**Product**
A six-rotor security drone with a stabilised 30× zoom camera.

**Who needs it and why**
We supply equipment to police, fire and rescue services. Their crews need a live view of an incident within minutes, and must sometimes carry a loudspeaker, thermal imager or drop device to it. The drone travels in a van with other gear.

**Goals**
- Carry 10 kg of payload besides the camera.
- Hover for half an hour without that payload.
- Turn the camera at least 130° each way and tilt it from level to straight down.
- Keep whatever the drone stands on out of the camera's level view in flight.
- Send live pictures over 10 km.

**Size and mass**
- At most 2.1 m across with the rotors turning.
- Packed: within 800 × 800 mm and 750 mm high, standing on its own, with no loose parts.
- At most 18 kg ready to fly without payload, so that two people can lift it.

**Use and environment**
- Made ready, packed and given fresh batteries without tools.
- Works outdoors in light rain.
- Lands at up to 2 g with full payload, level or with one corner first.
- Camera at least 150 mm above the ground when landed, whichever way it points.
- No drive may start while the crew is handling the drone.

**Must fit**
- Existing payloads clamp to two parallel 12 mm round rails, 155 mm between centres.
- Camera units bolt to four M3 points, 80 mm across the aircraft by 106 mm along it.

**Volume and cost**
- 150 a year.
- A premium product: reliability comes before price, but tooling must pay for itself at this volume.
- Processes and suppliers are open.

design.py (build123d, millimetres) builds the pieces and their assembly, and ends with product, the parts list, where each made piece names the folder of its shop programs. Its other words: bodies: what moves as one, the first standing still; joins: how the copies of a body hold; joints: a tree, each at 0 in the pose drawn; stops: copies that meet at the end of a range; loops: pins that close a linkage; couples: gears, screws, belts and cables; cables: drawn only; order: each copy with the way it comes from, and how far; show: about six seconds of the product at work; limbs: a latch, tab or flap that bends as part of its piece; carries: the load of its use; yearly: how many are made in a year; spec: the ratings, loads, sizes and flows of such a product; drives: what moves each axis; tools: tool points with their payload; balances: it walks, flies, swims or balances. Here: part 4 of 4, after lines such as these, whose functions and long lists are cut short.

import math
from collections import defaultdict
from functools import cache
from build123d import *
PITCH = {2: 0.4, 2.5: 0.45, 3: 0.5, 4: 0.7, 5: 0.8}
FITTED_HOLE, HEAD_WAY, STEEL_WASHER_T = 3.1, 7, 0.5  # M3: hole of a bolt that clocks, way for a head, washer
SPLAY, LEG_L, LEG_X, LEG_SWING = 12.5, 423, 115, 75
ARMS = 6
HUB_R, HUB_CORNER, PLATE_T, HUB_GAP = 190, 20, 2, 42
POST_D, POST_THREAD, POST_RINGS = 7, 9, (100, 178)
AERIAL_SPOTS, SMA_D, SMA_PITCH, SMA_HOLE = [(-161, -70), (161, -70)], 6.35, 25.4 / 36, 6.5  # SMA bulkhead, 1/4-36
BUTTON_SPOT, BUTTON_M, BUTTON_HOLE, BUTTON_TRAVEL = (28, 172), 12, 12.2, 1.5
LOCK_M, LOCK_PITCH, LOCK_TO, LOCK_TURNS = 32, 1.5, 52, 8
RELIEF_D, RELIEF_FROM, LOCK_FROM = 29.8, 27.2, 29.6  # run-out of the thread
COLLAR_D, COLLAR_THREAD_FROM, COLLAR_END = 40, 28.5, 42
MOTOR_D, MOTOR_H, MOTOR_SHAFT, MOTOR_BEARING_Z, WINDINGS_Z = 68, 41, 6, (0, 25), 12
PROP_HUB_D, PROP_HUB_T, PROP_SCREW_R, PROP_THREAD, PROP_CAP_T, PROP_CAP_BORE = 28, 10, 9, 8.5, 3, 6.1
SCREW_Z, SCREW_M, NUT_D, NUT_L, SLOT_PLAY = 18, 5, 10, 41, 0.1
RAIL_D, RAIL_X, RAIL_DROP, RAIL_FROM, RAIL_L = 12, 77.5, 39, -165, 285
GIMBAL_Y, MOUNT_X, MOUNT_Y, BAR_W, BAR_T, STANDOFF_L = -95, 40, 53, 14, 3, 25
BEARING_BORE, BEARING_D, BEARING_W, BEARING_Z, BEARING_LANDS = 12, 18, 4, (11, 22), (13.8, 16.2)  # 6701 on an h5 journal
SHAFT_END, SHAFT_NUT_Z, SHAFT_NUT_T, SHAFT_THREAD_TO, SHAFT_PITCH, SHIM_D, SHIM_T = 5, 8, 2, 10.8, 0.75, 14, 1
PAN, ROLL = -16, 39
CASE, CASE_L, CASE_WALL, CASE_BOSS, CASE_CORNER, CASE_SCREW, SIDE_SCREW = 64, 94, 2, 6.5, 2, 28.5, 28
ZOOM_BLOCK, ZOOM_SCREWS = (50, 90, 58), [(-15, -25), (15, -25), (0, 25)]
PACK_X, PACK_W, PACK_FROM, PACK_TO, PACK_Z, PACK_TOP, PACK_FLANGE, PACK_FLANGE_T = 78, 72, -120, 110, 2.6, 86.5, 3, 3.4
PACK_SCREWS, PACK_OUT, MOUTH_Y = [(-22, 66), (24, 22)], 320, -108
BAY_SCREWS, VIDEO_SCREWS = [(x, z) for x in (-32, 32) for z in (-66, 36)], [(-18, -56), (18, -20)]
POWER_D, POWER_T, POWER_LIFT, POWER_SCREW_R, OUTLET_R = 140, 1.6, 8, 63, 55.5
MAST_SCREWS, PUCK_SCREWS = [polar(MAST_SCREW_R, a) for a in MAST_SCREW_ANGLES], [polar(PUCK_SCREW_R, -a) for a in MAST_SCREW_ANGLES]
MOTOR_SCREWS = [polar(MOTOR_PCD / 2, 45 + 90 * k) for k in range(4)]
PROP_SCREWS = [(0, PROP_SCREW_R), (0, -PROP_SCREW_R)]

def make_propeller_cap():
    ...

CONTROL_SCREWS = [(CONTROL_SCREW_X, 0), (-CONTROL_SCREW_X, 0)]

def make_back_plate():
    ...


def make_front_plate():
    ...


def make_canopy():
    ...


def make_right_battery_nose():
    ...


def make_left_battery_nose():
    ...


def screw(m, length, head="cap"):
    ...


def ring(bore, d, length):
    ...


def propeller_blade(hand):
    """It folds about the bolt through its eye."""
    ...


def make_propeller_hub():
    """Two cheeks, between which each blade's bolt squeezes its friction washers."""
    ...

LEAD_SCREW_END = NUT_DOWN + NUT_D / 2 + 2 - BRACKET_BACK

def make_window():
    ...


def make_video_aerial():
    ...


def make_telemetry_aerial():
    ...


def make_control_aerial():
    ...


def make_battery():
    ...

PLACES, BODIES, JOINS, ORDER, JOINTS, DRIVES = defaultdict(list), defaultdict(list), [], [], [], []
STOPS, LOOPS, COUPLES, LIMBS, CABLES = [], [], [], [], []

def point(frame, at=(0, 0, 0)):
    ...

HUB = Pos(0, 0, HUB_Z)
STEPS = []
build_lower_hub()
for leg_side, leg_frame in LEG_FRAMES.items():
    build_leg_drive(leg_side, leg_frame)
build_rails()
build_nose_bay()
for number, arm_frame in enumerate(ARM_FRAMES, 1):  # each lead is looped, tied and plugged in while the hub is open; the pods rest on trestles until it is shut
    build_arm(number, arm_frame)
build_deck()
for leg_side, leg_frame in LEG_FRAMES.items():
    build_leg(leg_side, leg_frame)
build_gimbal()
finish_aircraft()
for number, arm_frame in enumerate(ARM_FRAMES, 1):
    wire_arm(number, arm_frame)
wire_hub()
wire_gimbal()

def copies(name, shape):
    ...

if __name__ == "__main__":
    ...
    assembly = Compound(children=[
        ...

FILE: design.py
        *copies("Front plate", make_front_plate()),  # Front plate
        *copies("Window", make_window()),  # Window
        *copies("Back plate", make_back_plate()),  # Back plate
        *copies("Video aerial", make_video_aerial()),  # Video aerial
        *copies("Telemetry aerial", make_telemetry_aerial()),  # Telemetry aerial
        *copies("Control aerial", make_control_aerial()),  # Control aerial
        *copies("Canopy", make_canopy()),  # Canopy
        *copies("Washer", ring(3.2, 7, STEEL_WASHER_T)),  # Washer
        *copies("Battery", make_battery()),  # Battery
        *copies("Right battery nose", make_right_battery_nose()),  # Right battery nose
        *copies("Cap screw M3x8", screw(3, 8)),  # Cap screw M3x8
        *copies("Left battery nose", make_left_battery_nose()),  # Left battery nose
        *copies("Propeller hub CCW", make_propeller_hub()),  # Propeller hub CCW
        *copies("Propeller CCW", propeller_blade(1)),  # Propeller CCW
        *copies("Propeller cap", make_propeller_cap()),  # Propeller cap
        *copies("Cap screw M3x20", screw(3, 20)),  # Cap screw M3x20
        *copies("Propeller hub CW", make_propeller_hub()),  # Propeller hub CW
        *copies("Propeller CW", propeller_blade(-1)),  # Propeller CW
    ])


def thread(male, d, pitch, a, b):
    return {"male": male, "d": d, "pitch": pitch, "from": list(a), "to": list(b)}


def tapped_holes(m, spots, z0, z1):
    return [thread(False, m, PITCH[m], (x, y, z0), (x, y, z1)) for x, y in spots]


def made(piece, material, finish, **more):
    return {piece: {"folder": piece.lower().replace(" ", "_"), "material": material, "finish": finish, **more}}

def bought(name, material, finish, grams, **more):
    return {"bought": name, "material": material, "finish": finish, "grams": grams, **more}


AL, HARD_AL, SHEET_AL, BLACK, GREY = "aluminium 6061-T6", "aluminium 7075-T6", "aluminium 5052-H32", "black anodised", "grey anodised"
MOTOR = "brushless outrunner motor 6218, 170 KV, 44.4 V, 21 A, 36 A peak, shaft 6"
GEAR_MOTOR = "planetary gear motor 16 mm, 12 V 1 A, 370 rpm, 0.12 N m, with M5 lead screw output and a thrust bearing for 1 kN"
SOCKET = "two-pole anti-spark battery socket, panel mount, 7 mm contacts, 110 A, 200 A for seconds"
BUTTON = "panel push button 12 mm, momentary, flush, 2 A"
GIMBAL_MOTOR = "frameless gimbal motor 34 x 7, 12 V 1 A, 0.1 N m"
GIMBAL_BEARING = "sealed ball bearing 6701, 12 x 18 x 4"
PROPELLERS = {hand: f"folding carbon propeller 22 x 8 inch with its hub and friction pivots, {turns}" for hand, turns in (("CCW", "anticlockwise"), ("CW", "clockwise"))}
MADE = [
    *(made(p, HARD_AL, BLACK) for p in ("Lower plate", "Upper plate", "Arm root", "Leg bracket", "Leg lever", "Strut", "Skid", "Joint cap")),
    made("Arm socket", HARD_AL, BLACK, threads=[thread(True, LOCK_M, LOCK_PITCH, (LOCK_FROM, 0, 0), (LOCK_TO, 0, 0))]),
    made("Lock collar", AL, BLACK, threads=[thread(False, LOCK_M, LOCK_PITCH, (COLLAR_THREAD_FROM, 0, 0), (COLLAR_END, 0, 0))]),
    *(made(p, AL, BLACK) for p in ("Post", "Arm tube", "Motor mount", "Propeller cap", "Tee", "Rail", "Rail hanger", "Rail clamp", "Cross bar", "Damper disc", "Gimbal plate")),
    made("Joint bell", HARD_AL, GREY),
    *(made(p, AL, GREY) for p in ("Joint housing", "Pan arm", "Roll arm", "Side plate", "Back plate", "Front plate")),
    made("Camera case", "aluminium 6063-T6", GREY),
    *(made(p, SHEET_AL, BLACK) for p in ("Socket stand", "Bay back")),
    *(made(p, "stainless steel 420", "stainless steel") for p in ("Pivot pin", "Leg pin")),
    made("Joint shaft", "stainless steel 303", "stainless steel", threads=[thread(True, BEARING_BORE, SHAFT_PITCH, (0, 0, SHAFT_END), (0, 0, SHAFT_THREAD_TO))]),
    made("Trunnion nut", "brass C360", "brass"),
    made("Pod cover", "PA6-GF30", "black plastic"),
    made("Battery guide", "acetal (POM)", "black plastic"),
    made("Canopy", "ASA", "white plastic"),
    made("Hub panel", "ASA", "black plastic"),
    *(made(p, "PA12", "black plastic") for p in ("Right battery nose", "Left battery nose", "Bay cover", "Board cover", "Front hub panel", "Mast")),
    *(made(p, "rubber EPDM", "black rubber") for p in ("Lead bung", "Lead seal")),
    made("Front skid cap", "rubber EPDM", "#d8202a plastic", folder="skid_cap"),
    made("Rear skid cap", "rubber EPDM", "black rubber", folder="skid_cap"),
    *(made(p, "FR4", "green plastic") for p in ("Power board", "Leg board", "Encoder board")),
]
BOUGHT = {
    # Every screw and stud that goes into metal without a lock nut has a locking patch on its thread
    **{p: {"bought": f"{'ISO4762' if p.startswith('Cap') else 'ISO7380'} {p.split()[-1]}", "finish": "black stainless steel"} for p in PLACES if " screw M" in p},
    "Tapping screw": {"bought": "TAPPING 2.9x9.5"},
    "Lock nut": {"bought": "ISO10511 M3"},
    "Shaft nut": bought("thin panel nut M12x0.75, hexagon 14, 2 thick, brass", "brass", "brass", 1,  # not magnetic, beside the encoder's magnet
                        threads=[thread(False, BEARING_BORE, SHAFT_PITCH, (0, 0, 0), (0, 0, SHAFT_NUT_T))]),
    "Washer": {"bought": "ISO7089 M3", "finish": "black stainless steel"},
    "Nylon washer": {"bought": "NYLON M2"},
    "E clip": {"bought": "DIN6799 4", "flexible": True},
    "Leg E clip": {"bought": "DIN6799 6", "flexible": True},
    **{f"Spring pin {size}": bought(f"slotted spring pin ISO 8752 {size}, stainless", "stainless spring steel 301", "stainless steel", grams, flexible=True)
       for size, grams in (("3x30", 1), ("3x26", 0.86), ("2x6", 0.09))},
    "Wave washer": bought("wave spring washer for bearing 6701, 17.6 x 15 x 0.2, 1.7 free, 20 N at 0.9", "spring steel", "steel", 0.11, flexible=True),
    "O ring": {"bought": "ORING 30x2", "material": "rubber NBR"},
    "Magnet": {"bought": "MAGNET 4x2"},
    "Bearing outer ring": bought(GIMBAL_BEARING, "bearing steel", "steel", 2),
    "Bearing inner ring": bought(GIMBAL_BEARING, "bearing steel", "steel", 1.1),
    "Position lamp": {"bought": "LED 5", "finish": "clear"},
    "Arming button": bought(BUTTON, "stainless steel 304", "stainless steel", 5, threads=[thread(True, BUTTON_M, 0.75, (0, 0, 0), (0, 0, -12))]),
    "Button plunger": bought(BUTTON, "stainless steel 304", "stainless steel", 0.8),
    "Button nut": bought(BUTTON, "nickel brass", "nickel", 1.1, threads=[thread(False, BUTTON_M, 0.75, (0, 0, -PLATE_T), (0, 0, -PLATE_T - 3))]),
    "Hub tie": bought("male-female hexagon standoff M3 x 42 + 8, 5.5 across flats, stainless", "stainless steel 303", "stainless steel", 8.4,
                      threads=[thread(True, 3, PITCH[3], (0, 0, 0), (0, 0, -8)), *tapped_holes(3, [(0, 0)], HUB_GAP, HUB_GAP - POST_THREAD)]),
    "Leg bush": bought("flanged composite bush 8 x 10 x 9.5, flange 15", "mild steel strip with sintered bronze and PTFE lining", "tin-plated steel", 2.75),
    "Bush": bought("flanged plain bush 5 x 7 x 5, flange 11, plastic", "filled PA6", "dark grey plastic", 0.22),
    "Lead bush": bought("flanged plain bush 10 x 12 x 3, flange 18, plastic", "filled PA6", "dark grey plastic", 0.35),
    "Shaft liner": bought("thin-wall nylon tube 9 x 8.2, cut to length", "PA12", "white plastic", 0.26),
    "Lead saddle": bought("self-adhesive cable saddle on a post, for a 7.5 mm bundle", "PA6", "black plastic", 0.8),
    "Gap pad": bought("thermal gap pad 44 x 30 x 3, 5 W/m K, die-cut", "silicone", "grey rubber", 7),
    **{f"{arm} strip": bought("silicone strip 7 x 2, cut to length", "silicone", "grey rubber", grams) for arm, grams in (("Pan arm", 1.9), ("Roll arm", 0.9))},
    "Shim": bought("bearing spacer ring 12 x 14 x 1", "steel", "steel", 0.3),
    "Bearing spacer": bought("bearing spacer sleeve 12 x 14 x 7", "steel", "steel", 2.2),
    "Socket grommet": bought("rubber grommet for a 6 mm hole, 6 x 4, 3 mm panel", "rubber", "black rubber", 0.23, flexible=True),
    "Socket sleeve": bought("spacer sleeve 3.1 x 4 x 6", "brass", "brass", 0.26),
    "Grommet": bought("rubber grommet for a 12 mm hole, 12 x 8, 2 mm panel", "rubber", "black rubber", 0.8, flexible=True),
    "Damper": bought("gimbal damper ball 14 x 12 for 7 mm holes, 150 g", "silicone", "black rubber", 1.8),
    "Board spacer": bought("aluminium round spacer M3 x 8, threaded, outside 6", "aluminium", "aluminium", 0.5, threads=tapped_holes(3, [(0, 0)], 0, POWER_LIFT)),
    "Standoff": bought("aluminium round spacer M3 x 25, threaded, outside 6", "aluminium", BLACK, 1.5, threads=tapped_holes(3, [(0, 0)], 0, STANDOFF_L)),
    "Motor base": bought(MOTOR, "aluminium", BLACK, 54, threads=tapped_holes(4, MOTOR_SCREWS, 0, 7)),
    "Motor windings": bought(MOTOR, "copper on silicon steel", "copper", 211),
    "Motor bearing": bought(MOTOR, "steel", "steel", 4),
    "Motor bell": bought(MOTOR, "aluminium and steel", BLACK, 112, threads=tapped_holes(3, PROP_SCREWS, MOTOR_H, MOTOR_H - PROP_THREAD)),
    **{f"Propeller {hand}": bought(name, "carbon fibre", "black plastic", 25) for hand, name in PROPELLERS.items()},
    **{f"Propeller hub {hand}": bought(name, "aluminium", BLACK, 22) for hand, name in PROPELLERS.items()},
    "Speed controller": bought("brushless speed controller 12S, 50 A, varnished, on a heat plate, with lamp output", "FR4 and aluminium", "dark blue plastic", 36),
    "Gear motor": bought(GEAR_MOTOR, "steel", "blackened steel", 44),
    "Lead screw": bought(GEAR_MOTOR, "stainless steel", "stainless steel", 7, threads=[thread(True, SCREW_M, PITCH[SCREW_M], (0, 0, 6), (0, 0, LEAD_SCREW_END))]),
    "Gimbal stator": bought(GIMBAL_MOTOR, "copper on silicon steel", "copper", 28),
    "Gimbal rotor": bought(GIMBAL_MOTOR, "magnets in a steel ring", "steel", 16),
    "Encoder magnet": bought("ring magnet 20 x 12 x 3, magnetised across, neodymium N42SH", "neodymium magnet", "nickel", 4.5),
    "Zoom block": bought("30x zoom low-light block camera, 12 V 4 W", "steel and glass", "#1c1430 plastic", 255,
                         threads=[thread(False, 2.5, PITCH[2.5], (x, CASE_WALL - CASE / 2, z), (x, CASE_WALL - CASE / 2 + 5, z)) for x, z in ZOOM_SCREWS]),
    "Inertial sensor": bought("gimbal inertial sensor module, three gyros and three accelerometers, 3.3 V, with its lead", "FR4", "black plastic", 1.5),
    "Window": bought("coated optical window 50 x 2", "glass", "#241a45 glass", 10),
    "Gimbal controller": bought("three-axis gimbal controller with video recorder, input for the camera's inertial sensor and motor drivers of 1 A, 12 V 6 W", "aluminium", BLACK, 55, threads=tapped_holes(2.5, CONTROL_SCREWS, 0, 5)),
    "Flight computer": bought("flight computer with inertial sensors and barometer, main and reserve supply inlets, 5 V 3 W", "aluminium", "orange plastic", 70),
    "Foam pad": bought("double-sided damping foam pad 42 x 66 x 3", "foam", "grey foam", 1),
    "Satellite receiver": bought("satellite receiver with compass, 5 V 0.5 W, three M3 inserts", "ABS", "black plastic", 35, threads=tapped_holes(3, PUCK_SCREWS, 0, 6)),
    "Telemetry radio": bought("telemetry radio 900 MHz, 5 V 3 W", "aluminium", "aluminium", 28),
    "Control receiver": bought("control receiver 2.4 GHz with two aerial ports, 5 V 0.5 W", "ABS", "black plastic", 14),
    "Video transmitter": bought("digital video transmitter with heat sink, 10 km, 12 V 9 W", "aluminium", "aluminium", 90, threads=tapped_holes(3, VIDEO_SCREWS, 0, -6)),
    "Aerial socket": bought("SMA bulkhead socket, right angle", "brass", "gold", 4, threads=[thread(True, SMA_D, SMA_PITCH, (0, 0, 0), (0, 0, -11))]),
    "Aerial nut": bought("SMA panel nut 1/4-36", "brass", "gold", 0.5, threads=[thread(False, SMA_D, SMA_PITCH, (0, 0, 0), (0, 0, 2))]),
    "Video aerial": bought("rod aerial 1.4 GHz, 160 long, SMA", "ABS", "black plastic", 24, threads=[thread(False, SMA_D, SMA_PITCH, (0, 0, 0), (0, 0, -7))]),
    "Telemetry aerial": bought("whip aerial 900 MHz, 220 long, SMA", "ABS", "black plastic", 20, threads=[thread(False, SMA_D, SMA_PITCH, (0, 0, 0), (0, 0, -7))]),
    "Control aerial": bought("stub aerial 2.4 GHz, 48 long, SMA", "ABS", "black plastic", 6, threads=[thread(False, SMA_D, SMA_PITCH, (0, 0, 0), (0, 0, -7))]),
    "Arm connector": bought("XT60PW board connector with its keyed plug, 30 A, 60 A for seconds", "PA6 and brass", "yellow plastic", 7),
    "Arm fuse": bought("solder-in board fuse 40 A, 60 V DC, breaking 3 kA", "ceramic and copper", "white plastic", 4),
    "Battery connector": bought("two-pole board connector with 5 mm copper pins and its keyed plug, 110 A, 200 A for seconds", "PA6 and copper", "yellow plastic", 22),
    "Battery socket": bought(SOCKET, "PA6", "black plastic", 7),
    "Socket contact": bought(SOCKET, "brass", "gold", 8),
    "Battery": bought("semi-solid lithium battery pack 6S 22.2 V 28 Ah, 200 A for seconds, in a hard case, with protection board, fuse and thermistor", "ABS", "black plastic", 2500,
                      threads=[thread(False, 3, PITCH[3], (s * x, PACK_FROM, z), (s * x, PACK_FROM + 7, z)) for x, z in PACK_SCREWS for s in (1, -1)]),
}


def flying(turns, legs, pan, tilt):
    rotors = {f"rotor {k}": 360 * turns * (1 if k % 2 else -1) for k in range(1, ARMS + 1)}
    return {**rotors, "right leg": legs, "left leg": legs, "pan": pan, "roll": ROLL, "tilt": tilt}


product = {
    "name": "CEEWA X8 six-rotor security drone",
    "yearly": 150,
    "pieces": {**{name: entry for piece in MADE for name, entry in piece.items()}, **BOUGHT},
    "bodies": dict(BODIES),
    "joins": JOINS,
    "joints": JOINTS,
    "stops": STOPS,
    "loops": LOOPS,
    "couples": COUPLES,
    "limbs": LIMBS,
    "drives": DRIVES,
    "tools": [{"on": "Rail-1", "at": point(HUB, (0, 0, -RAIL_DROP)), "payload_kg": 10}],  # it hangs on both rails
    "balances": True,
    "carries": [{"on": ["Rail-1", "Rail-2"], "newtons": 100}],
    "cables": CABLES,
    "order": ORDER + STEPS,
    "show": [{"move": flying(2, 0, -PAN, 0), "seconds": 1.2},
             {"move": flying(6, LEG_SWING, -PAN, 35), "seconds": 1.5, "steady": True},
             {"move": flying(9, LEG_SWING, 100, 60), "seconds": 1.1, "steady": True},
             {"move": flying(13, LEG_SWING, -70, 20), "seconds": 1.4, "steady": True},
             {"move": flying(16, 0, -PAN, 0), "seconds": 1.5}],
    "spec": {"grams": 13800, "volts": 44.4, "watts": 1800, "run_hours": 0.5,
             "loads": [{"on": "Motor mount-1", "newtons": 82, "way": [0, 0, 1]}]},  # a rotor's full thrust
}
